**Background**

Builders of hobby and teaching robot arms need a claw that picks up everyday things: boxes, blocks, cans and bottles. Plain claws tilt their faces as they open, so boxes slip out, and they touch round things on only two lines. We want a two-finger gripper claw that bolts to the arm's wrist and is worked by one standard servo.

**Goals**

- Hold a 500 g object.
- Take flat-sided things up to at least 90 mm wide, and close fully on thin ones.
- Keep the gripping faces parallel within 2 degrees over that range.
- Close round cylinders of 30 to 80 mm, using the same servo.
- Press with at least 10 N on each face, using no more than half the servo's stall torque.
- Last 20,000 grips. Grip surfaces may be replaced sooner.

**Constraints**

- Volume: 800 a year.
- Mass: no more than 450 g with the servo.
- Size over the whole travel, without the servo lead: 210 mm high from the wrist face, 225 mm wide, 90 mm deep.
- Servo: case 40 x 20 x 37 mm, lug holes on 48 x 10 mm, and a 25-tooth output of 5.9 mm with an M3 centre screw, 10.2 mm off the case's middle. It gives 1.96 N m at stall on 6 V and turns 180 degrees.
- Wrist: a servo disc horn with four M3 holes on a 14 mm circle, or a bracket with two M4 bolts 26 mm apart.
- Use: indoors and dry. The user's controller may stall the servo by mistake, with only one finger blocked.
- Maker: a small sheet-cutting and turning workshop. It has no moulds and will make none for this volume. Assembly is by hand with ordinary tools.

**Design reasoning**

**1. Forces to design for**

A 500 g object weighs 4.9 N. Two rubber faces at a friction of 0.5 need 4.9 N each to hold it, so the required 10 N leaves a factor of two. With the arm level, the object hangs about 166 mm from the wrist. That is 0.8 N m, and the gripper's own weight adds about 0.3 N m.

The hardest case is a stall with one finger blocked, because that finger then takes the whole torque. The pivots and teeth are sized for it.

**2. Fingers that stay parallel but can fold**

- *Jaws on single pivots* are simplest. With 110 mm of reach and a 90 mm opening, each face tilts by asin(45/110) = 24 degrees. The limit is 2.
- *A rigid parallelogram* keeps the faces parallel but cannot close round a can.
- *A parallelogram with a sprung elbow* does both, so I choose it.

Each finger hangs on an inner link and on a crank with an outer link. The crank is 35 mm and the outer link 55 mm. With the elbow square they span √(35² + 55²) = 65.2 mm, the length of the inner assembly. The base pivots are offset by 30 and 11 mm, and so are the finger's two pivots. While the elbow rests on its stop, the finger moves without turning.

The cranks turn 52.4 degrees between open and closed. The inner link goes from 39.5 to 91.9 degrees, which moves each finger 52.5 mm and opens the jaw to 105 mm.

**3. A spring and two stops at the elbow**

A block between the outer links rests on a shoulder of the crank. A spring holds it there with 1.6 N/mm x 6.5 mm = 10.4 N on a 21.5 mm lever, or 224 N mm. When a round thing halts the inner link, the crank goes on, the elbow opens and the fingertip curls in. The curl ends when the finger's heel lies on the block's bevel, 75 degrees from the outer link. With the crank 48 degrees from fully open, that allows 30 degrees of curl.

Force on the upper pad presses the elbow onto its stop. Force on the lower pad works against the spring, which holds about 15 N at that pad's middle in the worst position.

**4. One servo for two cranks**

Driving one crank directly would need 2 x 10 N x 65.2 mm = 1.3 N m, two thirds of stall. A 12-tooth pinion on a 22-tooth sector gives 1.83 : 1 and cuts this to 0.71 N m, or 36%.

Two sectors meshing on the centre line would need a pitch radius of 42 mm. The inner pivots stand only 32 mm from the crank pivots, so the sectors would hit them. A 10-tooth idler carries the motion across instead, and the sectors stay at 22 mm pitch radius.

The teeth are module 2, and the pinion's tangential load at stall is 1960 / 12 = 163 N. The small gears are metal: brass for the pinion, aluminium for the idler. The larger sectors are cut in one piece with the acetal cranks.

An aluminium hexagon shaft joins servo and pinion. Its spline engages over 2.9 mm, and its flanks see 1960 / 2.8 / (25 x 0.3 x 2.9) = 32 MPa. The shaft has one journal of its own and 1 mm of end float, so sheet tolerances do not push on the servo.

**5. Base and pivots**

Two 3 mm acetal plates stand 6 mm apart on five brass spacers. They hold the crank bolts and the idler at both ends, where a single plate would let them lean. The spacers below the crank pivots also end the travel, 2 degrees past closed and at full opening.

Eight flanged aluminium bushes are clamped by M5 bolts, and the 5 mm cranks and fingers turn on them. The end play is 6 - 0.7 - 5 = 0.3 mm, so the lock nuts can be tight while the joints stay free. Two longer bushes carry the inner links and turn in the plates.

**6. Grip faces**

Each finger is a 5 mm acetal core with an 8 mm ABS cheek on either side, which makes a face 21 mm wide. Two raised lands with a 4 mm recess between them carry rubber pads. A 20 mm rod laid across the face sinks 3.4 mm and rests on both edges of the recess. The upper land stands 0.3 mm proud to make up for play and bending under a pinch. A further pad on each inner link meets round things.

**7. Servo and wrist**

Three 25 mm standoffs carry two stacked frames, and the servo's lugs are screwed to these. The wrist flange is two bent 3 mm aluminium halves. Their legs lie back to back and fill the 6 mm between the plates.

**8. Making 800 a year**

- *Plates, cranks, fingers, frames, links, blocks, cheeks:* laser-cut sheet. Each has one thickness and through cuts only. Bush seats are reamed to 8 mm, and small threads are tapped in a jig.
- *Links:* acrylic. They are clamped and nothing slides in them, and the pad adhesive holds on their edges.
- *Idler and pinion:* turned and hobbed. The pinion is broached 10.15 mm across flats, so 10 mm hexagon bar fits after anodising.
- *Drive shaft:* turned from hexagon bar. A groove at the socket's floor lets the spline broach break its chips.
- *Bushes:* turned aluminium, anodised.
- *Spacers:* turned brass, tumbled.
- *Spring sleeves:* turned acetal, tapped M4.
- *Wrist halves:* cut, bent and anodised, with the holes clear of the bends.
- *Pads:* stamped from adhesive rubber sheet.
- *Springs:* coiled from 0.9 mm music wire with closed eyes, then plated.
- *Bought:* servo, standoffs, screws, washers, lock nuts.

**9. Assembly**

1. Lay the front plate over its screws. Add spacers, link bushes, drive shaft, pinion and idler.
2. Lay in both cranks, meshed on their open stops, with their bushes.
3. Fit the rear plate, its nuts, the crank bolts and the standoffs.
4. Build the inner links round their blocks and bolt them on.
5. Put each link post through its spring's eye. Clamp the outer links on the stop block and bolt them to the crank.
6. Bolt the cheeks to the fingers, stick on the pads, and bolt the fingers in.
7. Draw each spring's free eye over its sleeve and fit the crank post.
8. Screw on the frames. Set the servo to its open end, push it into the drive shaft and fit the centre screw. Tighten the lug screws last, because the shaft centres the servo.
9. Screw the wrist halves to the arm, slide the plates over their legs and bolt through.

**10. Check against the brief**

The model that follows lacks the grippier rubber and the fuse named below, and they hold up its release.

- *500 g:* met in a parallel pinch on a centred object, which needs 4.9 N a face. To be tested in the curled grip.
- *Opening:* met, 0 to 105 mm.
- *Parallel within 2 degrees:* to be tested. The linkage is a true parallelogram, and the 0.3 mm step leans the line across the lands 0.6 degrees a finger. Bolt-hole clearances add to that.
- *Cylinders of 30 to 80 mm:* missed at about 32 to 53 mm, the rest to be tested. At the friction of 0.5 assumed above, I expect those of about 32 to 53 mm to shift toward the tips. The curl is only about 17 degrees with the inner links fully open, because the curl stop also keeps the tips from riding over each other. The pads need a grippier rubber, its friction to be worked out and tested; it may wear sooner.
- *10 N a face at half torque:* the torque is met, at 36% of stall before friction; the elbow's hold is not shown yet. The tightest place is the bottom edge of the lower pad. With the elbow springs stretched 6 mm on the stop, the elbow would start to open there at about 9.6 N. They are stretched 6.5 mm, which gives 9.6 x 6.5 / 6 = 10.4 N but shortens the hooks' life. That is only 4% over, so the pull of made springs has to be measured. Stall gives 28 N a finger closed and 43 N open.
- *20,000 grips:* to be tested. The spring hooks are the limit. With springs 0.5 mm longer they would last an estimated 35,000 full wraps. These springs pull about 3% harder there, so I expect fewer.
- *450 g:* open. The sum is 444 g before the fuse, which leaves 6 g for it and for the spread of the parts. With brass bushes it would be 460 g, so the ten bushes are anodised aluminium, 7 g instead of 23 g. Their wear has to be tested, and a complete gripper weighed.
- *Size:* met. 187 mm high with the inner links upright, 204 mm wide when open and curled, 77 mm deep.
- *Servo:* met, 96 of 180 degrees.
- *Wrist:* met, both hole patterns are there.
- *Maker:* no piece needs a mould, and drivers, keys and spanners do the assembly. Hobbing, broaching, coiling and anodising go beyond cutting and turning, so suppliers for 800 sets a year must be found.
- *One finger blocked at stall:* met for strength. The servo's heat stays open until the fuse below is fitted and tested. The finger sees most with the jaw open: 1960 x 1.83 / (65.2 x sin 39.5°) = 87 N. Its neck then reaches 87 x 60 / 187 = 28 MPa, and the crank's teeth 163 / (5 x 2 x 0.39) = 42 MPa, both under acetal's yield of about 65 MPa.

Risks I don't accept:

- The grip goes when the power does, or when the fuse below cuts a stall, and the object drops. The instructions say so, and tell users to keep hands and feet from under it. The buyer must still be asked whether a warning is enough; if not, the drive needs a lock that holds without power.
- The instructions ask for a limit on the time at stall in the controller, but it may have none. A resettable fuse in the servo's lead must cut a lasting stall but carry a 10 N grip; its rating has to be tested.

Trade-offs I accept:

- The pinion's play on its hexagon is 3 degrees of the servo, or 1.9 mm at a fingertip on reversal. A grip takes it up.
- Raw sheet tolerance spreads the end play from 0.07 to 0.53 mm. No pivot binds, but some will feel loose.

design.py (build123d, millimetres) builds the pieces and their assembly, and ends with product, the parts list, where each made piece names the folder of its shop programs. Its other words: bodies: what moves as one, the first standing still; joins: how the copies of a body hold; joints: a tree, each at 0 in the pose drawn; stops: copies that meet at the end of a range; loops: pins that close a linkage; couples: gears, screws, belts and cables; springs: their two ends; cables: drawn only; order: each copy with the way it comes from, and how far; show: about six seconds of the product at work; stands: false if it is held, hung or bolted down; mounted: what a wall, door or bench holds; part_of: the larger machine; carries: the load of its use; yearly: how many are made in a year; spec: the ratings, loads, sizes and flows of such a product.

FILE: design.py
"""Adaptive two-finger gripper: one servo, geared cranks and two sprung five-bar fingers."""
from math import acos, atan2, cos, degrees, hypot, pi, radians, tan

from build123d import *


def polar(radius, angle):
    return Vector(radius, 0).rotate(Axis.Z, angle)


def bearing(v):
    return degrees(atan2(v.Y, v.X))


def corner(a, b, opposite):
    """The angle between sides a and b of a triangle."""
    return degrees(acos((a * a + b * b - opposite * opposite) / (2 * a * b)))


def both_sides(*points):
    return [Vector(side * p.X, p.Y) for p in points for side in (-1, 1)]


# Sheets. Points are (across, up) on the right half; a depth runs from the middle plane to the servo's side.
PLATE_T, OUTER_T, LINK_T, CORE_T, CHEEK_T, FRAME_T, PAD_T = 3, 3, 4, 5, 8, 4, 1.5
GAP = 6  # between the plates, and between the links of a pair
PLATE_FACE, OUTER_FACE, KNUCKLE_FACE = GAP / 2 + PLATE_T, GAP / 2 + OUTER_T, GAP / 2 + LINK_T
INNER_FACE, CHEEK_FACE = KNUCKLE_FACE + LINK_T, CORE_T / 2 + CHEEK_T
WASHER_T, BIG_WASHER_T, HEAD_WASHER_T = 0.5, 0.8, 1
CLEAR = {2.5: 2.7, 3: 3.2, 4: 4.3, 5: 5.1}

# Pivots: each bolt clamps an aluminium bush between two sheets, and the piece between them turns on it in a reamed seat
SEAT, PLAY, END_PLAY, FLANGE_D = 8, 0.05, 0.3, 10
FLANGE_T = GAP - CORE_T - END_PLAY
UNDERCUT_D, UNDERCUT_W = 7.5, 0.6  # at each shoulder of a bush, so that the seat's sharp edge runs clear of the corner
CORE_DEPTH = FLANGE_T / 2  # the middle of cranks and fingers, which have the flange behind them

# Linkage: on its stop the elbow is square, and crank and outer link make a parallelogram with the inner link
INNER_PIVOT, HEEL = Vector(12, 55), Vector(30, -11)
CRANK_L, OUTER_L, HALF_W, CRANK_ANGLE = 35, 55, 8, 5
CRANK_PIVOT = INNER_PIVOT + HEEL
INNER_L = hypot(CRANK_L, OUTER_L)
INNER_ANGLE = CRANK_ANGLE + degrees(atan2(OUTER_L, CRANK_L))
ELBOW = CRANK_PIVOT + polar(CRANK_L, CRANK_ANGLE)
KNUCKLE = INNER_PIVOT + polar(INNER_L, INNER_ANGLE)
SHOULDER_H, CRANK_POST, SPARE_HOLE, SPARE_D = 18, Vector(15, 11.5), Vector(16, 0), 4.5
TOE, TOE_END = Vector(7, -11.5), Vector(10, -HALF_W)  # the crank's toe meets a spacer squarely
STOP_L, STOP_PITCH, CURL_STOP = 37, 14, 75  # CURL_STOP: the least angle between heel and outer link
STOP_SCREWS = [Vector(OUTER_L / 2 + way * STOP_PITCH / 2, 0) for way in (-1, 1)]
BLOCK_FROM, BLOCK_TO, BLOCK_PITCH = 31.5, 47, 7
BLOCK_MID = (BLOCK_FROM + BLOCK_TO) / 2
BLOCK_SCREWS = [Vector(BLOCK_MID, 0) + Vector(a, b) * BLOCK_PITCH / 2 for a, b in ((1, 1), (-1, -1), (1, -1), (-1, 1))]
SLOT_FROM, SLOT_TO, SLOT_W = 12, 25, 4

# Fingertip, from the knuckle
TIP_MID, TIP_L, TIP_BACK, LAND_L, RECESS, PAD_R = 46, 42, 11, 13.5, 4, 0.5
TIP_BOLTS = [Vector(3.5, TIP_MID + way * 14) for way in (-1, 1)]
PAD_PITCH = (TIP_L - LAND_L) / 2
TOE_IN = 0.3  # the upper land stands proud by what play and bending give under a pinch

# Gear train between the plates: one crank, turned over, serves both sides
MODULE, PRESSURE_ANGLE, BACKLASH, MESH_SLACK = 2, 25, 0.1, 0.02
PINION_Z, IDLER_Z, SECTOR_Z, SECTOR_TEETH, SECTOR_MIDDLE, GEAR_W = 12, 10, 22, 5, 192, 5.6
SECTOR_SPREAD = SECTOR_TEETH * 180 / SECTOR_Z
PINION_TO_CRANK = MODULE * (PINION_Z + SECTOR_Z) / 2 + MESH_SLACK
IDLER_TO_CRANK = MODULE * (IDLER_Z + SECTOR_Z) / 2 + MESH_SLACK
PINION_TO_IDLER = MODULE * (PINION_Z + IDLER_Z) / 2 + MESH_SLACK
SHAFT_X = 10.2
SHAFT = CRANK_PIVOT - polar(PINION_TO_CRANK, degrees(acos((CRANK_PIVOT.X - SHAFT_X) / PINION_TO_CRANK)))
LEFT_PIVOT = both_sides(CRANK_PIVOT)[0]
SPAN = LEFT_PIVOT - SHAFT
IDLER = SHAFT + polar(PINION_TO_IDLER, bearing(SPAN) + corner(PINION_TO_IDLER, SPAN.length, IDLER_TO_CRANK))

# Base
PLATE_FOOT, PALM = Vector(33, 6), Vector(29, 81)
SPACER_D, STOP_DROP = 5, 11  # the spacers under the crank pivots end the travel both ways
SPACERS = [*both_sides(CRANK_PIVOT - Vector(0, STOP_DROP), Vector(30, 12.5)), Vector(0, 71)]

# Wrist: the flange fits the 25-tooth disc horn of a wrist servo, four M3 on a circle of 14, or a bracket with two M4 bolts
WRIST_BOLTS = both_sides(Vector(22, 10), Vector(12, 10))
WRIST_T, WRIST_BEND, WRIST_W, WRIST_REACH, WRIST_HOLE, FLANGE_R = GAP / 2, 3, 32, 19, 13, 8
LEG_FROM, LEG_TO, LEG_H, LEG_R, SCALLOP_D = 8.5, 26, 14, 1, 8
TONGUE_W, TONGUE_END, RELIEF, HORN_SCREW_ROOM = 16, 1.5, 2, 7
HORN_HOLES = [polar(14 / 2, angle) for angle in (-135, -45)]

# Standard-size servo: case 40 x 20 x 37, lug holes on 48 x 10, 25-tooth spline of 5.9 with an M3 centre screw
SERVO_L, SERVO_W, SERVO_H, LUG_L, LUG_T, COVER_T, CASE_L = 40, 20, 37, 54.5, 2.5, 3, 25
SERVO = Vector(0, SHAFT.Y)
LUG_HOLES = [Vector(24 * a, 5 * b) for a, b in ((-1, 1), (1, -1), (-1, -1), (1, 1))]
COVER_SCREWS = [Vector(17.5 * a, 7.5 * b) for a in (-1, 1) for b in (-1, 1)]
SPLINE_D, SPLINE_Z, SPLINE_L, SPLINE_TOOTH, BOSS_H = 5.9, 25, 4, 0.3, 2
FRAME_L, FRAME_W, EAR_W, SERVO_ROOM = 58, 30, 9, 0.6
PILLAR_AF, PILLAR_L, PILLAR_THREAD, PILLAR_TURN = 5.5, 25, 10, 30  # standoffs, screwed to the rear plate and keyed in the front one
PILLARS = [*both_sides(Vector(17, 15.5)), Vector(0, 51)]
FRAME_DEPTH = PILLAR_L - GAP / 2
LUG_DEPTH = FRAME_DEPTH + 2 * FRAME_T
CASE_DEPTH = LUG_DEPTH + LUG_T
COVER_DEPTH = CASE_DEPTH + CASE_L
TOP_DEPTH = COVER_DEPTH + COVER_T - SERVO_H
SPLINE_DEPTH = TOP_DEPTH - BOSS_H - SPLINE_L
# Drive shaft: screwed on the spline, with one journal in the rear plate; the pinion floats on its hexagon
DRIVE_AF, DRIVE_HOLE, DRIVE_FLOAT, DRIVE_PLAY, SOCKET_L = 10, 13, 1, 0.1, 3.7
HEX_PLAY = 0.15  # the hexagon is bar as drawn, so its room is broached into the pinion
CHIP_D, CHIP_W = 6.5, 0.8  # a groove at the socket's floor, where the broach runs out and its chips break off
DRIVE_FROM, DRIVE_SHOULDER, DRIVE_TO = -PLATE_FACE - 1.5, DRIVE_FLOAT - GAP / 2, SPLINE_DEPTH + SOCKET_L
PLUG_L, PLUG_W, PLUG_T, PLUG_PITCH, WIRE_D = 15, 8, 2.7, 2.54, 1.6  # three-way servo plug at its standard size, without the wide grip
PLUG_PLACE = Pos(47, -62, PLUG_T / 2) * Rot(0, 0, 205)
TIE_PLACE = Pos(54, -94, 32) * Rot(0, 40, 0)

# Springs: each hook swivels under the head of an M4 post, which is clamped between a tapped sleeve or nut and a nut behind
SPRING_D, SPRING_WIRE, SPRING_COILS, SPRING_FREE = 7, 0.9, 18, 24  # free length reckoned to no load: the coils close with 6 N of initial tension
POST_D, POST_HEAD, SLEEVE_D, SLEEVE_TOP, EYE_ROOM = 4, 7, 7, 11, 1.2
SPRING_DEPTH, POST_DEPTH = SLEEVE_TOP + EYE_ROOM / 2, SLEEVE_TOP + EYE_ROOM
SLEEVE_L = SLEEVE_TOP - CORE_DEPTH - CORE_T / 2
POSTS = [CRANK_PIVOT + CRANK_POST.rotate(Axis.Z, CRANK_ANGLE), ELBOW + polar(OUTER_L / 2, CRANK_ANGLE + 90)]
SPRING_EYE = (POST_D + SPRING_WIRE) / 2  # from a post's axis to the end of the hook
SPRING_L = (POSTS[1] - POSTS[0]).length + 2 * SPRING_EYE

# Travel of the cranks; closing counts positive
CLOSED = degrees(acos((HALF_W + TOE_IN + PAD_T - INNER_PIVOT.X) / INNER_L)) - INNER_ANGLE
OPEN, WRAP = -23, 25  # WRAP: where the cranks stand in the tightest wrapping grip
OVERRUN = 2  # past CLOSED the pads squeeze; then the cranks stop, so that curled tips cannot ride over each other
RATIO = SECTOR_Z / PINION_Z

PAN_HEADS = {2: (4, 1.6), 2.5: (5, 2.1), 3: (5.6, 2.4), 4: (8, 3.1), 5: (9.5, 3.7)}  # ISO 7045: across, high
DIN_HEADS = {3: (6, 2.4), 4: (8, 3.1), 5: (10, 3.8)}  # DIN 7985, which has the lengths between
LOCK_NUTS = {2.5: (5, 2.3, 3.5), 3: (5.5, 2.4, 4), 4: (7, 3.2, 5), 5: (8, 4.7, 6.2)}  # flats, hexagon, high
UP = (Align.CENTER, Align.CENTER, Align.MIN)


def holes(points, d):
    with Locations(*points):
        Hole(d / 2)


def nearest(sketch, *points):
    return [sketch.vertices().sort_by_distance(p)[0] for p in points]


def meshing(centre, teeth, phase, mate, mate_teeth):
    """The bearing of a tooth of the mate, when the driver has one at phase."""
    line = bearing(mate - centre)
    return line + 180 + (180 - (phase - line) * teeth) / mate_teeth


PINION_PHASE = meshing(CRANK_PIVOT, SECTOR_Z, SECTOR_MIDDLE + CRANK_ANGLE, SHAFT, PINION_Z)
IDLER_PHASE = meshing(SHAFT, PINION_Z, PINION_PHASE, IDLER, IDLER_Z)


def hexagon(flats, turn=0):
    return RegularPolygon(flats / 2, 6, major_radius=False, rotation=turn)


def gear(teeth):
    """A spur gear's outline with a tooth on +X; each involute flank is one arc."""
    pitch, alpha = MODULE * teeth / 2, radians(PRESSURE_ANGLE)
    base, tip, root = pitch * cos(alpha), pitch + MODULE, pitch - 1.25 * MODULE
    half = (MODULE * pi / 2 - BACKLASH) / (2 * pitch) + tan(alpha) - alpha
    flank = [(r, degrees(half - tan(acos(base / r)) + acos(base / r))) for r in (base, (3 * base + 2 * tip) / 5, tip)]
    step = 360 / teeth
    with BuildSketch() as wheel:
        with BuildLine():
            for at in (k * step for k in range(teeth)):
                rising = ThreePointArc(*[polar(r, at - a) for r, a in flank])
                falling = ThreePointArc(*[polar(r, at + a) for r, a in flank])
                ThreePointArc(rising @ 1, polar(tip, at), falling @ 1)
                ThreePointArc(falling @ 0, polar(root, at + step / 2), polar(base, at + step - flank[0][1]))
        make_face()
    return wheel.sketch


def base_plate():
    lobe = CRANK_PIVOT + Vector(11, 0)
    side = [PALM, lobe, PLATE_FOOT]
    with BuildPart() as plate:
        with BuildSketch() as outline:
            with BuildLine():
                Polyline(*side, *[(-p.X, p.Y) for p in reversed(side)])
                ThreePointArc((-PALM.X, PALM.Y), (0, PALM.Y - 5), PALM)
            make_face()
            for point, radius in zip(side, (4, 9.5, 6)):
                fillet(nearest(outline, *both_sides(point)), radius)
        extrude(amount=PLATE_T / 2, both=True)
        holes([*both_sides(INNER_PIVOT), IDLER], SEAT)
        holes(both_sides(CRANK_PIVOT), CLEAR[5])
        holes(SPACERS, CLEAR[2.5])
        holes(WRIST_BOLTS, CLEAR[3])
    return plate.part


def make_front_plate():
    with BuildPart() as plate:
        add(base_plate())
        holes([SHAFT], DRIVE_HOLE)  # clears the drive shaft
        with BuildSketch(), Locations(*PILLARS):
            hexagon(PILLAR_AF + PLAY, PILLAR_TURN)  # keys and steadies the pillars
        extrude(amount=PLATE_T, both=True, mode=Mode.SUBTRACT)
    return plate.part


def make_rear_plate():
    with BuildPart() as plate:
        add(base_plate())
        holes([SHAFT], SEAT)
        holes(PILLARS, CLEAR[3])
    return plate.part


def make_crank():
    """An arm with a shoulder for the elbow's stop, a toothed sector, and a track for the spacer that ends its travel."""
    step, crest = Vector(CRANK_L - HALF_W, HALF_W), Vector(7, SHOULDER_H)
    swing, room = -90 - CRANK_ANGLE, STOP_DROP - HALF_W
    slack = degrees((room - SPACER_D / 2) / STOP_DROP)
    track = Edge.make_circle(STOP_DROP, start_angle=swing - CLOSED - OVERRUN + slack, end_angle=swing - OPEN - slack)
    wheel = gear(SECTOR_Z)
    with BuildPart() as crank:
        with BuildSketch() as outline:
            add(wheel, rotation=SECTOR_MIDDLE)  # teeth
            Polygon((0, 0), *[polar(CRANK_L, SECTOR_MIDDLE + k * SECTOR_SPREAD) for k in (-1, 0, 1)], align=None, mode=Mode.INTERSECT)
            SlotCenterPoint((CRANK_L / 2, 0), (CRANK_L, 0), 2 * HALF_W)
            Polygon((0, 0), (step.X, 0), (step.X, SHOULDER_H), crest, polar(HALF_W + 4, SECTOR_MIDDLE - SECTOR_SPREAD), align=None)
            Polygon((0, 0), polar(STOP_DROP, SECTOR_MIDDLE + SECTOR_SPREAD), (SPACER_D / 2, TOE.Y), TOE, TOE_END, align=None)
            SlotArc(track, 2 * room, mode=Mode.SUBTRACT)  # the spacer's way
            fillet(nearest(outline, step, TOE_END), 1.5)
            fillet(nearest(outline, crest), 4)
        extrude(amount=CORE_T / 2, both=True)
        holes([(0, 0), (CRANK_L, 0)], SEAT)
        holes([CRANK_POST], CLEAR[POST_D])
        holes([SPARE_HOLE], SPARE_D)
    return crank.part


def make_pinion():
    with BuildPart() as pinion:
        extrude(gear(PINION_Z), amount=GEAR_W / 2, both=True)
        with BuildSketch():
            hexagon(DRIVE_AF + HEX_PLAY)
        extrude(amount=GEAR_W, both=True, mode=Mode.SUBTRACT)
    return pinion.part


def make_idler():
    with BuildPart() as idler:
        extrude(gear(IDLER_Z), amount=GEAR_W / 2, both=True)
        Cylinder((SEAT - DRIVE_PLAY) / 2, 2 * PLATE_FACE)
    return idler.part


def spline():
    with BuildSketch() as teeth:
        Polygon(*[polar(SPLINE_D / 2 - SPLINE_TOOTH * (k % 2), k * 180 / SPLINE_Z) for k in range(2 * SPLINE_Z)], align=None)
    return teeth.sketch


def make_drive_shaft():  # its socket takes the servo's 25-tooth spline
    with BuildPart() as shaft:
        with BuildSketch(Plane.XY.offset(DRIVE_SHOULDER)):
            hexagon(DRIVE_AF)
        extrude(amount=DRIVE_TO - DRIVE_SHOULDER)
        with Locations((0, 0, DRIVE_FROM)):
            Cylinder((SEAT - DRIVE_PLAY) / 2, DRIVE_SHOULDER - DRIVE_FROM, align=UP)
        with BuildSketch(Plane.XY.offset(SPLINE_DEPTH)):
            add(spline())
        extrude(amount=SOCKET_L, mode=Mode.SUBTRACT)
        with Locations((0, 0, SPLINE_DEPTH)):
            Cylinder(CHIP_D / 2, CHIP_W, align=UP, mode=Mode.SUBTRACT)
        holes([(0, 0)], CLEAR[3])
    return shaft.part


def make_bush():
    with BuildPart() as bush:
        Cylinder((SEAT - PLAY) / 2, GAP, align=UP)
        Cylinder(FLANGE_D / 2, FLANGE_T, align=UP)
        with BuildSketch(Plane.XY.offset(FLANGE_T)):
            Circle(SEAT / 2)
            Circle(UNDERCUT_D / 2, mode=Mode.SUBTRACT)
        extrude(amount=UNDERCUT_W, mode=Mode.SUBTRACT)
        holes([(0, 0)], CLEAR[5])
    return bush.part


def make_link_bush():  # clamped between the inner links; it turns in both plates, with its collar between them
    with BuildPart() as bush:
        Cylinder((SEAT - PLAY) / 2, 2 * KNUCKLE_FACE)
        Cylinder(FLANGE_D / 2, GAP - END_PLAY)
        with BuildSketch(*[side.offset((GAP - END_PLAY) / 2) for side in (Plane.XY, Plane.YX)]):
            Circle(SEAT / 2)
            Circle(UNDERCUT_D / 2, mode=Mode.SUBTRACT)
        extrude(amount=UNDERCUT_W, mode=Mode.SUBTRACT)
        holes([(0, 0)], CLEAR[5])
    return bush.part


def tube(outside, bore, length):
    with BuildPart() as ring:
        Cylinder(outside / 2, length, align=UP)
        holes([(0, 0)], bore)
    return ring.part


def make_spacer():
    return tube(SPACER_D, CLEAR[2.5], GAP)


def make_pillar():
    with BuildPart() as pillar:
        with BuildSketch():
            hexagon(PILLAR_AF)
        extrude(amount=PILLAR_L)
        with Locations((0, 0, 0), (0, 0, PILLAR_L - PILLAR_THREAD)):
            Cylinder(3 / 2, PILLAR_THREAD, align=UP, mode=Mode.SUBTRACT)
    return pillar.part


def make_sleeve():  # tapped through
    return tube(SLEEVE_D, POST_D, SLEEVE_L)


def make_spring():
    return tube(SPRING_D, SPRING_D - 2 * SPRING_WIRE, SPRING_L)


def make_servo_frame():
    ears = [p - SERVO for p in PILLARS]
    with BuildPart() as frame:
        with BuildSketch() as outline:
            RectangleRounded(FRAME_L, FRAME_W, 4)
            for ear in ears:
                SlotCenterPoint((ear.X, ear.Y * 0.75), ear, EAR_W)
            fillet(nearest(outline, *both_sides(Vector(EAR_W, FRAME_W) / 2)), 3)
            RectangleRounded(SERVO_L + SERVO_ROOM, SERVO_W + SERVO_ROOM, 1, mode=Mode.SUBTRACT)
        extrude(amount=FRAME_T / 2, both=True)
        holes(ears + LUG_HOLES, CLEAR[3])
    return frame.part


def wrist_flange():
    """Half of the flange; its tongue stays flat between the two bends, and lies on the horn."""
    outside = WRIST_BEND + WRIST_T
    with BuildSketch() as flange:
        with Locations((0, -WRIST_REACH)):
            Rectangle(WRIST_W, WRIST_REACH - outside, align=(Align.CENTER, Align.MIN))
            fillet(flange.vertices().group_by(Axis.Y)[0], FLANGE_R)
            Rectangle(TONGUE_W, WRIST_REACH - TONGUE_END, align=(Align.CENTER, Align.MIN))
        Circle(HORN_SCREW_ROOM / 2, mode=Mode.SUBTRACT)
    return flange.sketch


def wrist_legs():
    outside = WRIST_BEND + WRIST_T
    with BuildSketch() as legs:
        with Locations(*both_sides(Vector(LEG_FROM + LEG_TO, outside + LEG_H) / 2)):
            RectangleRounded(LEG_TO - LEG_FROM, LEG_H - outside, LEG_R)
        with Locations(*PILLARS[:2]):
            Circle(SCALLOP_D / 2, mode=Mode.SUBTRACT)
    return legs.sketch


def make_wrist_bracket():
    """Both brackets are screwed to the arm first; the plates then slide over their legs."""
    outside = WRIST_BEND + WRIST_T
    with BuildPart() as bracket:
        with BuildSketch(Plane.YZ), Locations((-outside, outside)):
            Circle(outside)
            Circle(WRIST_BEND, mode=Mode.SUBTRACT)
            Rectangle(outside, outside, align=(Align.MIN, Align.MAX), mode=Mode.INTERSECT)
        extrude(amount=WRIST_W / 2, both=True)
        Box(TONGUE_W + 2 * RELIEF, 2 * outside, outside, align=UP, mode=Mode.SUBTRACT)
        extrude(wrist_flange(), amount=WRIST_T)
        with BuildSketch(Plane.XZ):  # legs
            add(wrist_legs())
        extrude(amount=WRIST_T)
        holes([(0, -WRIST_HOLE)], CLEAR[4])
        holes([*map(Pos, HORN_HOLES), *[Plane.XZ.location * Pos(p) for p in WRIST_BOLTS]], CLEAR[3])
    return bracket.part


def make_outer_link():
    with BuildPart() as link:
        with BuildSketch():
            SlotCenterPoint((OUTER_L / 2, 0), (OUTER_L, 0), 2 * HALF_W)
        extrude(amount=OUTER_T / 2, both=True)
        holes([(0, 0), (OUTER_L, 0)], CLEAR[5])
        holes(STOP_SCREWS, CLEAR[2.5])
        holes([(OUTER_L / 2, 0)], CLEAR[POST_D])
    return link.part


def make_stop_block():
    """Its side rests on the crank's shoulder; the heel lies flat on an upper bevel and ends the curl. It fits any way round."""
    slope = radians(CURL_STOP)
    side = OUTER_L / 2 - HALF_W / tan(slope / 2)
    end = HALF_W - (STOP_L / 2 - side) * tan(slope)
    half = [(side, -HALF_W), (STOP_L / 2, -end), (STOP_L / 2, end), (side, HALF_W)]
    with BuildPart() as block:
        with BuildSketch(Pos(OUTER_L / 2, 0)):
            Polygon(*half, *[(-x, -y) for x, y in half], align=None)
        extrude(amount=GAP / 2, both=True)
        holes(STOP_SCREWS, 2.5)  # tapped
        holes([(OUTER_L / 2, 0)], CLEAR[POST_D])
    return block.part


def make_inner_link():
    with BuildPart() as link:
        with BuildSketch() as outline:
            Circle(HALF_W)
            Rectangle(BLOCK_TO, 2 * HALF_W, align=(Align.MIN, Align.CENTER))
            fillet(outline.vertices().group_by(Axis.X)[-1], 3)
            SlotCenterPoint(((SLOT_FROM + SLOT_TO) / 2, 0), (SLOT_TO, 0), SLOT_W, mode=Mode.SUBTRACT)
        extrude(amount=LINK_T / 2, both=True)
        holes([(0, 0)], CLEAR[5])
        holes(BLOCK_SCREWS, CLEAR[3])
    return link.part

def make_knuckle_link():
    with BuildPart() as link:
        with BuildSketch() as outline:
            with Locations((INNER_L, 0)):
                Circle(HALF_W)
                Rectangle(INNER_L - BLOCK_FROM, 2 * HALF_W, align=(Align.MAX, Align.CENTER))
            fillet(outline.vertices().group_by(Axis.X)[0], 1)
        extrude(amount=LINK_T / 2, both=True)
        holes([(INNER_L, 0)], CLEAR[5])
        holes(BLOCK_SCREWS, CLEAR[3])
    return link.part


def make_contact_block():
    with BuildPart() as block:
        with BuildSketch(Pos(BLOCK_MID, 0)):
            RectangleRounded(BLOCK_TO - BLOCK_FROM, 2 * HALF_W, 1)
        extrude(amount=GAP / 2, both=True)
        holes(BLOCK_SCREWS, 3)  # tapped, two from each side
    return block.part

def fingertip():
    """Two lands and a recess for the pads, and a waisted back."""
    end, recess = TIP_L / 2, TIP_L / 2 - LAND_L
    back = [(TIP_BACK - 5, -end), (TIP_BACK, 8 - end), (TIP_BACK, -6), (TIP_BACK - 1, -4),
            (TIP_BACK - 1, 4), (TIP_BACK, 6), (TIP_BACK, end - 7), (TIP_BACK - 2, end)]
    face = [(-HALF_W - TOE_IN, end), (-HALF_W - TOE_IN, recess), (RECESS - HALF_W, recess),
            (RECESS - HALF_W, -recess), (-HALF_W, -recess), (-HALF_W, -end)]
    with BuildSketch() as tip:
        with Locations((0, TIP_MID)):
            Polygon(*back, *face, align=None)
        with Locations((TIP_BOLTS[0].X, TIP_MID)):
            Circle(3, mode=Mode.SUBTRACT)
        with Locations(*TIP_BOLTS):
            Circle(CLEAR[4] / 2, mode=Mode.SUBTRACT)
    return tip.sketch


def make_cheek():
    with BuildPart() as cheek:
        extrude(fingertip(), amount=CHEEK_T / 2, both=True)
    return cheek.part


def make_finger():
    with BuildPart() as finger:
        with BuildSketch() as outline:
            SlotCenterPoint(HEEL / 2, HEEL, 2 * HALF_W)
            Rectangle(2 * HALF_W, TIP_MID - TIP_L / 2 + 5, align=(Align.CENTER, Align.MIN))
            fillet(nearest(outline, (HALF_W, HALF_W)), HALF_W)
        extrude(amount=CORE_T / 2, both=True)
        extrude(fingertip(), amount=CORE_T / 2, both=True)
        holes([(0, 0), HEEL], SEAT)
        holes(TIP_BOLTS, CLEAR[4])
    return finger.part


def make_pad():
    with BuildPart() as pad:
        with BuildSketch():
            RectangleRounded(2 * CHEEK_FACE, LAND_L, PAD_R)
        extrude(amount=PAD_T)
    return pad.part


def make_servo_top():  # the servo's gear cover with its lugs; its output end
    with BuildPart() as top:
        with BuildSketch(Plane.XY.offset(TOP_DEPTH)):
            RectangleRounded(SERVO_L, SERVO_W, 1.5)
        extrude(amount=LUG_DEPTH - TOP_DEPTH)
        with BuildSketch(Plane.XY.offset(LUG_DEPTH)):
            RectangleRounded(LUG_L, SERVO_W, 2)
        extrude(amount=LUG_T)
        holes(LUG_HOLES, 4.2)
        with Locations((SHAFT_X, 0, TOP_DEPTH - BOSS_H)):
            Cylinder(6.5, BOSS_H, align=UP)
            Cylinder(3, SPLINE_L + BOSS_H, align=UP, mode=Mode.SUBTRACT)
    return top.part


def make_servo_case():
    with BuildPart() as case:
        with BuildSketch(Plane.XY.offset(CASE_DEPTH)):
            RectangleRounded(SERVO_L, SERVO_W, 1.5)
        extrude(amount=CASE_L)
        with Locations(*[p + Vector(0, 0, COVER_DEPTH) for p in COVER_SCREWS]):
            Hole(1, CASE_L - 3)
    return case.part


def make_servo_cover():
    with BuildPart() as cover:
        with BuildSketch(Plane.XY.offset(COVER_DEPTH)):
            RectangleRounded(SERVO_L, SERVO_W, 1.5)
        extrude(amount=COVER_T)
        fillet(cover.edges().group_by(Axis.Z)[-1], 0.4)
        with Locations(*[p + Vector(0, 0, COVER_DEPTH + COVER_T) for p in COVER_SCREWS]):
            CounterBoreHole(1.1, 2.05, 1)
        with Locations((SERVO_L / 2, 0, COVER_DEPTH + 1)):
            Box(2, 4 * WIRE_D, 2)  # the lead's grommet
    return cover.part


def make_servo_shaft():
    with BuildPart() as shaft:
        extrude(spline(), amount=SPLINE_L)
        with Locations((0, 0, SPLINE_L)):
            Cylinder(SPLINE_D / 2, SPLINE_L + BOSS_H, align=UP)
        Cylinder(3 / 2, 6, align=UP, mode=Mode.SUBTRACT)
    return shaft.part


def make_plug_contact():
    with BuildPart() as contact:
        Box(PLUG_L - 1, 1.4, 1.4)
        Box(PLUG_L - 1, 0.65, 0.65, mode=Mode.SUBTRACT)
        with Locations((2, 0, 0.7)):
            Box(2.5, 1.4, 0.5, align=UP)  # the tang that latches in the housing
    return contact.part


def make_plug():
    with BuildPart() as plug:
        Box(PLUG_L, PLUG_W, PLUG_T)
        chamfer(plug.edges().filter_by(Axis.X).group_by(Axis.Z)[0], 0.6)
        with GridLocations(0, PLUG_PITCH, 1, 3):
            Box(PLUG_L, 1.4, 1.4, mode=Mode.SUBTRACT)
            with Locations((2, 0)):
                Box(2.5, 1.4, PLUG_T, align=UP, mode=Mode.SUBTRACT)
    return plug.part


def make_tie():
    with BuildPart() as tie:
        with Locations((0, 0, -1.4), (0, 0, 0), (0, 0, 1.4)):
            Torus(7, 0.75)
    return tie.part


def make_screw(d, length, heads=PAN_HEADS):
    across, high = heads[d]
    with BuildPart() as screw:
        Cylinder(across / 2, high, align=UP)
        fillet(screw.edges().sort_by(Axis.Z)[-1], high / 2)
        Cylinder(d / 2, length, rotation=(180, 0, 0), align=UP)
        with Locations((0, 0, high)), PolarLocations(0, 2, angular_range=180):
            Box(d, d / 4, high, mode=Mode.SUBTRACT)
    return screw.part


def make_post(length):  # ISO 4762 M4
    with BuildPart() as screw:
        Cylinder(POST_HEAD / 2, POST_D, align=UP)
        fillet(screw.edges().sort_by(Axis.Z)[-1], 0.4)
        Cylinder(POST_D / 2, length, rotation=(180, 0, 0), align=UP)
        with BuildSketch(Plane.XY.offset(POST_D)):
            hexagon(3)
        extrude(amount=-2.2, mode=Mode.SUBTRACT)
    return screw.part


def make_nut(d):
    flats, body, high = LOCK_NUTS[d]
    with BuildPart() as nut:
        with BuildSketch():
            hexagon(flats)
        extrude(amount=body)
        Cylinder(flats * 0.47, high, align=UP)
        fillet(nut.edges().group_by(Axis.Z)[-1], d / 8)
        holes([(0, 0)], d)
    return nut.part


def front(point, depth, turn=0):
    """A place on the servo's side, with Z pointing out."""
    return Plane.XZ.location * Pos(point.X, point.Y, depth) * Rot(0, 0, turn)


def rear(point, depth):
    return front(point, -depth) * Rot(180, 0, 0)


def hands(point, turn=0, depths=(0,)):
    """Places for a flat piece: on the left, where it is turned over, then on the right."""
    return [front(p, depth) * Rot(0, over, 0) * Rot(0, 0, turn) for p, over in zip(both_sides(point), (180, 0)) for depth in depths]


def pair(inside, thickness, middle=0):
    return middle + inside + thickness / 2, middle - inside - thickness / 2


def spot(point, depth=0):
    return [point.X, -depth, point.Y]


def elbow_travel(closing):
    """How far the elbow opens, with the crank closed so far, until the heel meets the stop block."""
    to_knuckle = (Vector(OUTER_L, 0) - polar(HEEL.length, CURL_STOP)).length
    to_base = (HEEL + polar(CRANK_L, CRANK_ANGLE + closing)).length
    return corner(to_base, CRANK_L, HEEL.length) + corner(to_base, to_knuckle, INNER_L) + corner(to_knuckle, OUTER_L, HEEL.length) - 90


def lead(offset):
    """One wire of the flat three-core lead, from the servo through its hank to the plug."""
    hank = [(38, -73, 29), (56, -92, 31), (63, -93, 38), (58, -91, 47), (56, -88, 36), (49, -90, 20), (43, -93, 11), (49, -96, 3),
            (57, -96, 11), (53, -96, 32), (48, -96, 49), (40, -95, 61), (35, -93, 52), (41, -94, 41), (53, -98, 33), (54, -102, 21),
            (46, -103, 22), (48, -100, 34), (35, -102, 32), (31, -103, 23), (41, -103, 16), (51, -99, 19), (55, -91, 30), (64, -62, 12)]
    start, end = Vector(spot(SERVO + Vector(SERVO_L / 2 + 1, 0), COVER_DEPTH + 1)), PLUG_PLACE * Pos(-PLUG_L / 2 + 2, offset * PLUG_PITCH, 0)
    points = [start, *map(Vector, hank), end.position]
    ways = [(b - a).normalized() for a, b in zip(points, points[2:])]
    through = [(p + way.cross(Vector(0, 1, 0)).normalized() * offset * WIRE_D, way) for p, way in zip(points[1:], ways)]
    return [["base", p, way] for p, way in ((start + Vector(0, 0, offset * WIRE_D), (1, 0, 0)), *through, (end.position, end.x_axis.direction))]


if __name__ == "__main__":
    origin, outer_angle = Vector(), CRANK_ANGLE + 90
    pivots, knuckles, inner_pivots = both_sides(CRANK_PIVOT, ELBOW, KNUCKLE + HEEL), both_sides(KNUCKLE), both_sides(INNER_PIVOT)
    tip_bolts = both_sides(*[KNUCKLE + p for p in TIP_BOLTS])
    stop_screws = both_sides(*[ELBOW + p.rotate(Axis.Z, outer_angle) for p in STOP_SCREWS])
    block_screws = both_sides(*[INNER_PIVOT + p.rotate(Axis.Z, INNER_ANGLE) for p in BLOCK_SCREWS])
    posts, lugs = both_sides(*POSTS), [SERVO + p for p in LUG_HOLES[:2]]
    pad_seats = [(KNUCKLE + Vector(back - HALF_W, TIP_MID + k * PAD_PITCH), 0, [CORE_DEPTH]) for k, back in ((-1, 0), (0, RECESS), (1, -TOE_IN))]
    pad_seats.append((INNER_PIVOT + Vector(BLOCK_MID, HALF_W).rotate(Axis.Z, INNER_ANGLE), INNER_ANGLE - 90))
    coils = hands(POSTS[0], bearing(POSTS[1] - POSTS[0]), [SPRING_DEPTH])
    pivot_faces = [(p, face) for group, face in ((pivots, PLATE_FACE), (knuckles, KNUCKLE_FACE), (inner_pivots, INNER_FACE)) for p in group]
    washer, nut = tube(7, 3.2, WASHER_T), {d: make_nut(d) for d in LOCK_NUTS}
    cheek, pad, spacer, bracket, m3x16 = make_cheek(), make_pad(), make_spacer(), make_wrist_bracket(), make_screw(3, 16)
    assembly = Compound(children=[
        front(origin, -PLATE_FACE + PLATE_T / 2) * make_rear_plate(),  # Rear plate-1
        front(origin, PLATE_FACE - PLATE_T / 2) * make_front_plate(),  # Front plate-1
        *[front(p, -GAP / 2) * spacer for p in SPACERS],  # Spacer
        *[Rot(0, 0, turn) * bracket for turn in (0, 180)],  # Wrist bracket
        *[at * make_crank() for at in hands(CRANK_PIVOT, CRANK_ANGLE, [CORE_DEPTH])],  # Crank
        front(SHAFT, 0, PINION_PHASE) * make_pinion(),  # Pinion-1
        front(SHAFT, 0, PINION_PHASE) * make_drive_shaft(),  # Drive shaft-1
        front(IDLER, 0, IDLER_PHASE) * make_idler(),  # Idler-1
        *[front(p, -GAP / 2) * make_bush() for p in pivots + knuckles],  # Bush
        *[front(p, 0) * make_link_bush() for p in inner_pivots],  # Link bush
        *[front(p, -GAP / 2, PILLAR_TURN) * make_pillar() for p in PILLARS],  # Pillar
        *[front(SERVO, FRAME_DEPTH + k * FRAME_T) * make_servo_frame() for k in (0.5, 1.5)],  # Servo frame
        *[at * make_outer_link() for at in hands(ELBOW, outer_angle, pair(GAP / 2, OUTER_T))],  # Outer link
        *[at * make_stop_block() for at in hands(ELBOW, outer_angle)],  # Stop block
        *[at * make_inner_link() for at in hands(INNER_PIVOT, INNER_ANGLE, pair(KNUCKLE_FACE, LINK_T))],  # Inner link
        *[at * make_knuckle_link() for at in hands(INNER_PIVOT, INNER_ANGLE, pair(GAP / 2, LINK_T))],  # Knuckle link
        *[at * make_contact_block() for at in hands(INNER_PIVOT, INNER_ANGLE)],  # Contact block
        *[at * make_finger() for at in hands(KNUCKLE, 0, [CORE_DEPTH])],  # Finger
        *[at * cheek for at in hands(KNUCKLE, 0, pair(CORE_T / 2, CHEEK_T, CORE_DEPTH))],  # Cheek
        *[at * Rot(0, -90, 0) * pad for seat in pad_seats for at in hands(*seat)],  # Pad
        *[at * Pos(-SPRING_EYE, 0) * Rot(0, 90, 90) * make_spring() for at in coils],  # Spring
        *[front(p, SLEEVE_TOP - SLEEVE_L) * make_sleeve() for p in posts[:2]],  # Sleeve
        front(SERVO, 0) * make_servo_top(),  # Servo top-1
        front(SERVO, 0) * make_servo_case(),  # Servo case-1
        front(SERVO, 0) * make_servo_cover(),  # Servo cover-1
        *[front(SERVO + p, COVER_DEPTH + COVER_T - 1) * make_screw(2, 20) for p in COVER_SCREWS],  # Servo screw
        front(SHAFT, SPLINE_DEPTH, PINION_PHASE) * make_servo_shaft(),  # Servo shaft-1
        PLUG_PLACE * make_plug(),  # Plug-1
        *[PLUG_PLACE * Pos(0, k * PLUG_PITCH) * make_plug_contact() for k in (-1, 0, 1)],  # Plug contact
        TIE_PLACE * make_tie(),  # Tie-1
        rear(SHAFT, -DRIVE_FROM) * make_screw(3, 30),  # Shaft screw-1
        *[rear(p, PLATE_FACE + HEAD_WASHER_T) * make_screw(5, 20) for p in pivots],  # Pivot bolt
        *[rear(p, KNUCKLE_FACE + HEAD_WASHER_T) * make_screw(5, 22, DIN_HEADS) for p in knuckles],  # Knuckle bolt
        *[rear(p, INNER_FACE + HEAD_WASHER_T) * make_screw(5, 30) for p in inner_pivots],  # Link bolt
        *[rear(*seat) * tube(10, 5.3, HEAD_WASHER_T) for seat in pivot_faces],  # Head washer
        *[front(*seat) * nut[5] for seat in pivot_faces],  # Pivot nut
        *[rear(p, CHEEK_FACE - CORE_DEPTH) * make_screw(4, 28, DIN_HEADS) for p in tip_bolts],  # Tip bolt
        *[front(p, CHEEK_FACE + CORE_DEPTH) * nut[4] for p in tip_bolts],  # Tip nut
        *[front(p, POST_DEPTH) * make_post(20) for p in posts[:2]],  # Crank post
        *[front(p, POST_DEPTH) * make_post(25) for p in posts[2:]],  # Link post
        *[rear(p, CORE_T / 2 - CORE_DEPTH) * nut[4] for p in posts[:2]],  # Post nut
        *[side(p, OUTER_FACE) * nut[4] for side in (rear, front) for p in posts[2:]],  # Post nut
        *[front(p, PLATE_FACE) * make_screw(2.5, 20) for p in SPACERS],  # Plate screw
        *[rear(p, PLATE_FACE) * Rot(0, 0, 30) * nut[2.5] for p in SPACERS],  # Plate nut
        *[front(p, OUTER_FACE) * make_screw(2.5, 12) for p in stop_screws],  # Stop screw
        *[front(p, INNER_FACE) * m3x16 for p in block_screws[:4]],  # Block screw
        *[rear(p, INNER_FACE) * m3x16 for p in block_screws[4:]],  # Block screw
        *[rear(p, PLATE_FACE) * make_screw(3, 18, DIN_HEADS) for p in WRIST_BOLTS],  # Wrist bolt
        *[front(p, PLATE_FACE) * nut[3] for p in WRIST_BOLTS],  # Wrist nut
        *[rear(p, PLATE_FACE) * make_screw(3, 10) for p in PILLARS],  # Pillar screw
        front(PILLARS[2], LUG_DEPTH) * tube(9, 3.2, BIG_WASHER_T),  # Frame washer-1
        *[front(p, LUG_DEPTH + raised) * m3x16 for p, raised in zip(PILLARS, (0, 0, BIG_WASHER_T))],  # Frame screw
        *[front(p, CASE_DEPTH) * washer for p in lugs],  # Lug washer
        *[front(p, CASE_DEPTH + WASHER_T) * m3x16 for p in lugs],  # Lug screw
        *[rear(p, -FRAME_DEPTH) * nut[3] for p in lugs],  # Lug nut
    ])


def named(piece, *numbers):
    return [f"{piece}-{n}" for n in numbers]


def put(copies, way=(0, -1, 0), travel=45):
    return {"put": copies, "from": way, "travel": travel}


BEHIND = (0, 1, 0)
SERVO_UNIT = "standard servo 20 kg cm, 4.8 to 6 V, 3 A at stall, 180 degrees, with lead"
STALL = 1960  # N mm
PLUG_UNIT = "three-way servo plug, 2.54 pitch"
bodies = {"base": [], "idler": ["Idler-1"], "pinion": ["Pinion-1", "Drive shaft-1", "Servo shaft-1", "Shaft screw-1"]}
joints = [
    {"name": "servo", "type": "hinge", "on": "base", "moves": "pinion", "at": spot(SHAFT), "axis": BEHIND, "range": [OPEN * RATIO, CLOSED * RATIO],
     "after": {"left elbow": 0, "right elbow": 0},  # a curled finger must straighten before it can open fully
     "holds_by": ["Servo top-1", "Servo shaft-1"]},  # its gears bear the fingers' weight; it keeps a grip only while it is powered
    {"name": "idler", "type": "hinge", "on": "base", "moves": "idler", "at": spot(IDLER), "axis": (0, -1, 0)},
]
stops = [{"joint": "servo", "at": CLOSED * RATIO, "between": ["Pad-5", "Pad-6"]}]
joins, loops, springs = [], [], []
servo_parts = ["Servo top-1", "Servo case-1", "Servo cover-1", "Servo shaft-1", *named("Servo screw", 1, 2, 3, 4)]
order = [  # the base is built face down, with both cranks meshed on their open stops
    put(["Front plate-1"]), put(named("Plate screw", *range(1, 6))), put(named("Spacer", *range(1, 6)), BEHIND), put(named("Link bush", 1, 2), BEHIND),
    put(["Drive shaft-1"], BEHIND), put(["Pinion-1"], BEHIND), put(["Idler-1"], BEHIND),
    put(named("Crank", 1, 2), BEHIND), put(named("Bush", 1, 2), BEHIND), put(["Rear plate-1"], BEHIND), put(named("Plate nut", *range(1, 6)), BEHIND),
    *[put(named(piece, 1, 2), BEHIND) for piece in ("Head washer", "Pivot bolt")], put(named("Pivot nut", 1, 2)),
    put(named("Pillar", 1, 2, 3)), put(named("Pillar screw", 1, 2, 3), BEHIND),
]

for n, side in enumerate(("left", "right"), 1):
    out = 2 * n - 3
    at = lambda point, depth=0: spot(Vector(out * point.X, point.Y), depth)
    two, crank_copy = (2 * n - 1, 2 * n), f"Crank-{n}"
    bodies |= {
        f"{side} crank": [crank_copy, f"Sleeve-{n}", f"Crank post-{n}", f"Post nut-{n}"],
        f"{side} outer link": [*named("Outer link", *two), f"Stop block-{n}", *named("Stop screw", n, n + 2), f"Link post-{n}",
                               *[copy for piece in ("Post nut", "Bush", "Pivot bolt", "Head washer", "Pivot nut") for copy in named(piece, n + 2, n + 4)]],
        f"{side} inner link": [*named("Inner link", *two), *named("Knuckle link", *two), f"Contact block-{n}", f"Pad-{n + 6}",
                               *named("Block screw", n, n + 2, n + 4, n + 6), f"Knuckle bolt-{n}", f"Link bolt-{n}", f"Bush-{n + 6}", f"Link bush-{n}",
                               *named("Head washer", n + 6, n + 8), *named("Pivot nut", n + 6, n + 8)],
        f"{side} finger": [f"Finger-{n}", *named("Cheek", *two), *named("Pad", n, n + 2, n + 4), *named("Tip bolt", n, n + 2), *named("Tip nut", n, n + 2)],
    }
    hinge = lambda name, on, moves, point, way: {"name": f"{side} {name}", "type": "hinge", "on": on, "moves": f"{side} {moves}", "at": at(point), "axis": (0, way * out, 0)}
    joints += [
        hinge("crank", "base", "crank", CRANK_PIVOT, -1),
        # The elbow has its whole travel once the crank is at WRAP; nearer to open, the heel meets the stop block sooner
        hinge("elbow", f"{side} crank", "outer link", ELBOW, 1) | {"range": [0, elbow_travel(WRAP)], "after": {"servo": WRAP * RATIO}},
        hinge("link", "base", "inner link", INNER_PIVOT, -1),
        hinge("knuckle", f"{side} inner link", "finger", KNUCKLE, -1),
    ]
    loops.append({"between": [f"{side} finger", f"{side} outer link"], "at": at(KNUCKLE + HEEL), "axis": BEHIND})
    stops += [{"joint": "servo", "at": OPEN * RATIO, "between": [crank_copy, f"Spacer-{n}"]},
              {"joint": f"{side} elbow", "at": 0, "between": [f"Stop block-{n}", crank_copy]},
              {"joint": f"{side} elbow", "at": elbow_travel(WRAP), "between": [f"Finger-{n}", f"Stop block-{n}"]}]
    springs.append({"copy": f"Spring-{n}", "from": [f"{side} crank", at(POSTS[0], SPRING_DEPTH)], "to": [f"{side} outer link", at(POSTS[1], SPRING_DEPTH)]})
    # The pads are self-adhesive; they hold on the ABS and the acrylic, and only lie on the acetal between
    joins += [[f"Pad-{n + k}", f"{piece}-{m}", "glue"] for k, piece in ((0, "Cheek"), (2, "Cheek"), (4, "Cheek"), (6, "Knuckle link")) for m in two]
    along, inward = at(polar(1, INNER_ANGLE)), at(polar(1, INNER_ANGLE + 90))
    order += [
        {"group": f"{side} inner", "steps": [
            put([f"Contact block-{n}"]), put([f"Knuckle link-{two[0]}"]), put([f"Inner link-{two[0]}"]), put(named("Block screw", n, n + 2)),
            put([f"Knuckle link-{two[1]}"], BEHIND), put([f"Inner link-{two[1]}"], BEHIND), put(named("Block screw", n + 4, n + 6), BEHIND),
            put([f"Pad-{n + 6}"], inward, 10)]},
        put([f"@{side} inner"], along, 60),
        put([f"Head washer-{n + 8}"], BEHIND), put([f"Link bolt-{n}"], BEHIND), put([f"Pivot nut-{n + 8}"]),
        {"group": f"{side} outer", "steps": [  # the spring's eyes are closed, so each post goes through its eye before its nut or sleeve
            put([f"Link post-{n}"]), *[put([copy], BEHIND) for copy in (
                f"Spring-{n}", f"Post nut-{n + 4}", f"Outer link-{two[0]}", f"Stop block-{n}", f"Outer link-{two[1]}", f"Post nut-{n + 2}")],
            put(named("Stop screw", n, n + 2))]},
        put([f"Bush-{n + 2}"], BEHIND), put([f"@{side} outer"], (out, 0, 0)),
        put([f"Head washer-{n + 2}"], BEHIND), put([f"Pivot bolt-{n + 2}"], BEHIND), put([f"Pivot nut-{n + 2}"]),
        {"group": f"{side} tip", "steps": [
            put([f"Finger-{n}"]), put([f"Cheek-{two[0]}"]), put([f"Cheek-{two[1]}"], BEHIND), put(named("Tip bolt", n, n + 2), BEHIND),
            put(named("Tip nut", n, n + 2)), put(named("Pad", n, n + 2, n + 4), (-out, 0, 0), 15), put(named("Bush", n + 4, n + 6), BEHIND)]},
        put([f"@{side} tip"], (0, 0, 1)),
        put(named("Head washer", n + 4, n + 6), BEHIND), put([f"Pivot bolt-{n + 4}", f"Knuckle bolt-{n}"], BEHIND), put(named("Pivot nut", n + 4, n + 6)),
        put([f"Sleeve-{n}"], (0, 0, -1)), put([f"Crank post-{n}"]), put([f"Post nut-{n}"], BEHIND),
    ]
order += [
    put(["Servo frame-1"]), put(["Servo frame-2"]), put(["Frame washer-1"]), put(named("Frame screw", 1, 2, 3)),
    # The drive shaft centres the servo in the frames' window, so the lug screws are tightened last
    put(servo_parts), put(["Shaft screw-1"], BEHIND), put(named("Lug washer", 1, 2)), put(named("Lug screw", 1, 2)),
    *[{"put": [f"Lug nut-{n}"], "path": [(0, 6, 0), (30 * out, 0, 0)]} for n, out in ((1, -1), (2, 1))],
    put(["Wrist bracket-1"], (0, 0, -1)), put(["Wrist bracket-2"], (0, 0, -1)),
    put(named("Wrist bolt", 1, 2, 3, 4), BEHIND), put(named("Wrist nut", 1, 2, 3, 4)),
    # The plug comes on the servo's lead, and is no step of its own
    put(["Plug-1", *named("Plug contact", 1, 2, 3)], (0, 0, 1)), {"put": ["Tie-1"], "in_place": "tied"},
]


def made(material, finish, *pieces, **more):
    return {piece: {"folder": piece.lower().replace(" ", "_"), "material": material, "finish": finish, **more} for piece in pieces}


def bought(name, *pieces, **more):
    return {piece: {"bought": name, **more} for piece in pieces}


def thread(d, pitch, male, start, end):
    return {"male": male, "d": d, "pitch": pitch, "from": list(start), "to": list(end)}


def din_screw(d, pitch, length, piece):
    return bought(f"DIN 7985 pan head screw M{d}x{length}", piece, finish="zinc steel", material="steel", threads=[thread(d, pitch, True, (0, 0, 0), (0, 0, -length))])


def tapped_through(points, d, pitch):
    return [thread(d, pitch, False, (p.X, p.Y, -GAP / 2), (p.X, p.Y, GAP / 2)) for p in points]


product = {
    "name": "Adaptive two-finger servo gripper",
    "yearly": 800,
    "pieces": {
        **made("acrylic", "black plastic", "Outer link", "Inner link", "Knuckle link"),
        **made("ABS", "black plastic", "Cheek"),  # tough beside the bolts, and it takes the pads' adhesive
        **made("acetal (POM)", "black plastic", "Front plate", "Rear plate", "Crank", "Finger", "Servo frame"),
        **made("acetal (POM)", "black plastic", "Contact block", threads=tapped_through(BLOCK_SCREWS, 3, 0.5)),
        **made("acetal (POM)", "black plastic", "Stop block", threads=tapped_through(STOP_SCREWS, 2.5, 0.45)),
        **made("acetal (POM)", "white plastic", "Sleeve", threads=[thread(POST_D, 0.7, False, (0, 0, 0), (0, 0, SLEEVE_L))]),
        **made("aluminium 6061-T6", "black anodised", "Idler", "Drive shaft", "Bush", "Link bush"),
        **made("aluminium 5052-H32", "black anodised", "Wrist bracket"),
        **made("brass C360", "brass", "Spacer", "Pinion"),
        **made("rubber", "black rubber", "Pad"),
        **made("spring steel", "zinc steel", "Spring"),  # music wire
        **bought(SERVO_UNIT, "Servo top", finish="black plastic", material="PA6-GF30", grams=12),
        **bought(SERVO_UNIT, "Servo case", finish="gold anodised", material="aluminium 6063-T6", grams=42),
        **bought(SERVO_UNIT, "Servo cover", finish="black plastic", material="PA6-GF30", grams=3),
        **bought(SERVO_UNIT, "Servo screw", finish="nickel", material="steel", grams=0.5),
        **bought(SERVO_UNIT, "Servo shaft", finish="steel", material="steel", grams=1.8, threads=[thread(3, 0.5, False, (0, 0, 0), (0, 0, 6))]),
        **bought(PLUG_UNIT, "Plug", finish="black plastic", material="PA6"),
        **bought(PLUG_UNIT, "Plug contact", finish="nickel", material="phosphor bronze"),
        **bought("twist tie", "Tie", finish="black plastic", material="PVC", flexible=True),
        **bought("hexagon standoff M3 x 25, 5.5 across flats, tapped at both ends", "Pillar", finish="black anodised", material="aluminium 6061-T6",
                 threads=[thread(3, 0.5, False, (0, 0, z), (0, 0, z + PILLAR_THREAD)) for z in (0, PILLAR_L - PILLAR_THREAD)]),
        **bought("nylon washer 3.2 x 9 x 0.8", "Frame washer", finish="light grey plastic", material="PA6"),
        **bought("ISO7089 M3", "Lug washer", finish="brass"), **bought("NYLON M5", "Head washer"),
        **bought("ISO7045 M5x20", "Pivot bolt"), **bought("ISO7045 M5x30", "Link bolt"),
        **din_screw(5, 0.8, 22, "Knuckle bolt"), **din_screw(4, 0.7, 28, "Tip bolt"), **din_screw(3, 0.5, 18, "Wrist bolt"),
        **bought("ISO4762 M4x25", "Link post", finish="zinc steel"), **bought("ISO4762 M4x20", "Crank post", finish="zinc steel"),
        **bought("ISO7045 M3x16", "Block screw", "Frame screw"), **bought("ISO7045 M3x16", "Lug screw", finish="brass"),
        **bought("ISO7045 M3x10", "Pillar screw"), **bought("ISO7045 M3x30", "Shaft screw"),
        **bought("ISO7045 M2.5x20", "Plate screw"), **bought("ISO7045 M2.5x12", "Stop screw"),
        **bought("ISO7040 M5", "Pivot nut"), **bought("ISO10511 M4", "Tip nut", "Post nut"), **bought("ISO10511 M3", "Wrist nut", "Lug nut"),
        **bought("nylon-insert lock nut M2.5", "Plate nut", finish="zinc steel", material="steel",
                 threads=[thread(2.5, 0.45, False, (0, 0, 0), (0, 0, LOCK_NUTS[2.5][2]))]),
    },
    "bodies": bodies, "joins": joins, "joints": joints, "stops": stops, "loops": loops, "springs": springs, "order": order,
    "couples": [
        {"follows": "right crank", "drive": "servo", "ratio": 1 / RATIO, "between": ["Crank-2", "Pinion-1"]},
        {"follows": "idler", "drive": "servo", "ratio": PINION_Z / IDLER_Z, "between": ["Idler-1", "Pinion-1"]},
        {"follows": "left crank", "drive": "idler", "ratio": IDLER_Z / SECTOR_Z, "between": ["Crank-1", "Idler-1"]},
    ],
    "cables": [{"d": WIRE_D, "finish": f"{colour} plastic", "through": lead(k)} for k, colour in ((1, "#5a2f26"), (0, "#b5321e"), (-1, "#e08a1e"))],
    "show": [{"move": {"servo": closing * RATIO, "left elbow": elbow, "right elbow": elbow}, "seconds": seconds}
             for closing, elbow, seconds in ((OPEN, 0, 0.8), (CLOSED, 0, 1.5), (-3, 0, 1.2), (WRAP, 34, 1.5), (0, 0, 1))],
    "carries": [{"on": ["Pad-5", "Pad-6"], "newtons": 5}],
    "spec": {"volts": 6, "watts": 18, "size": [170, None, 180], "grams": 444, "loads": [{"joint": "servo", "newton_metres": STALL / 1000}],
             "work": [{"drive": "servo", "by": "motor", "out": "right link", "travel": 50, "newtons": 2 * 10 * INNER_L, "rated": STALL}]},
    "stands": False, "mounted": named("Wrist bracket", 1, 2), "part_of": "robot arm",
}
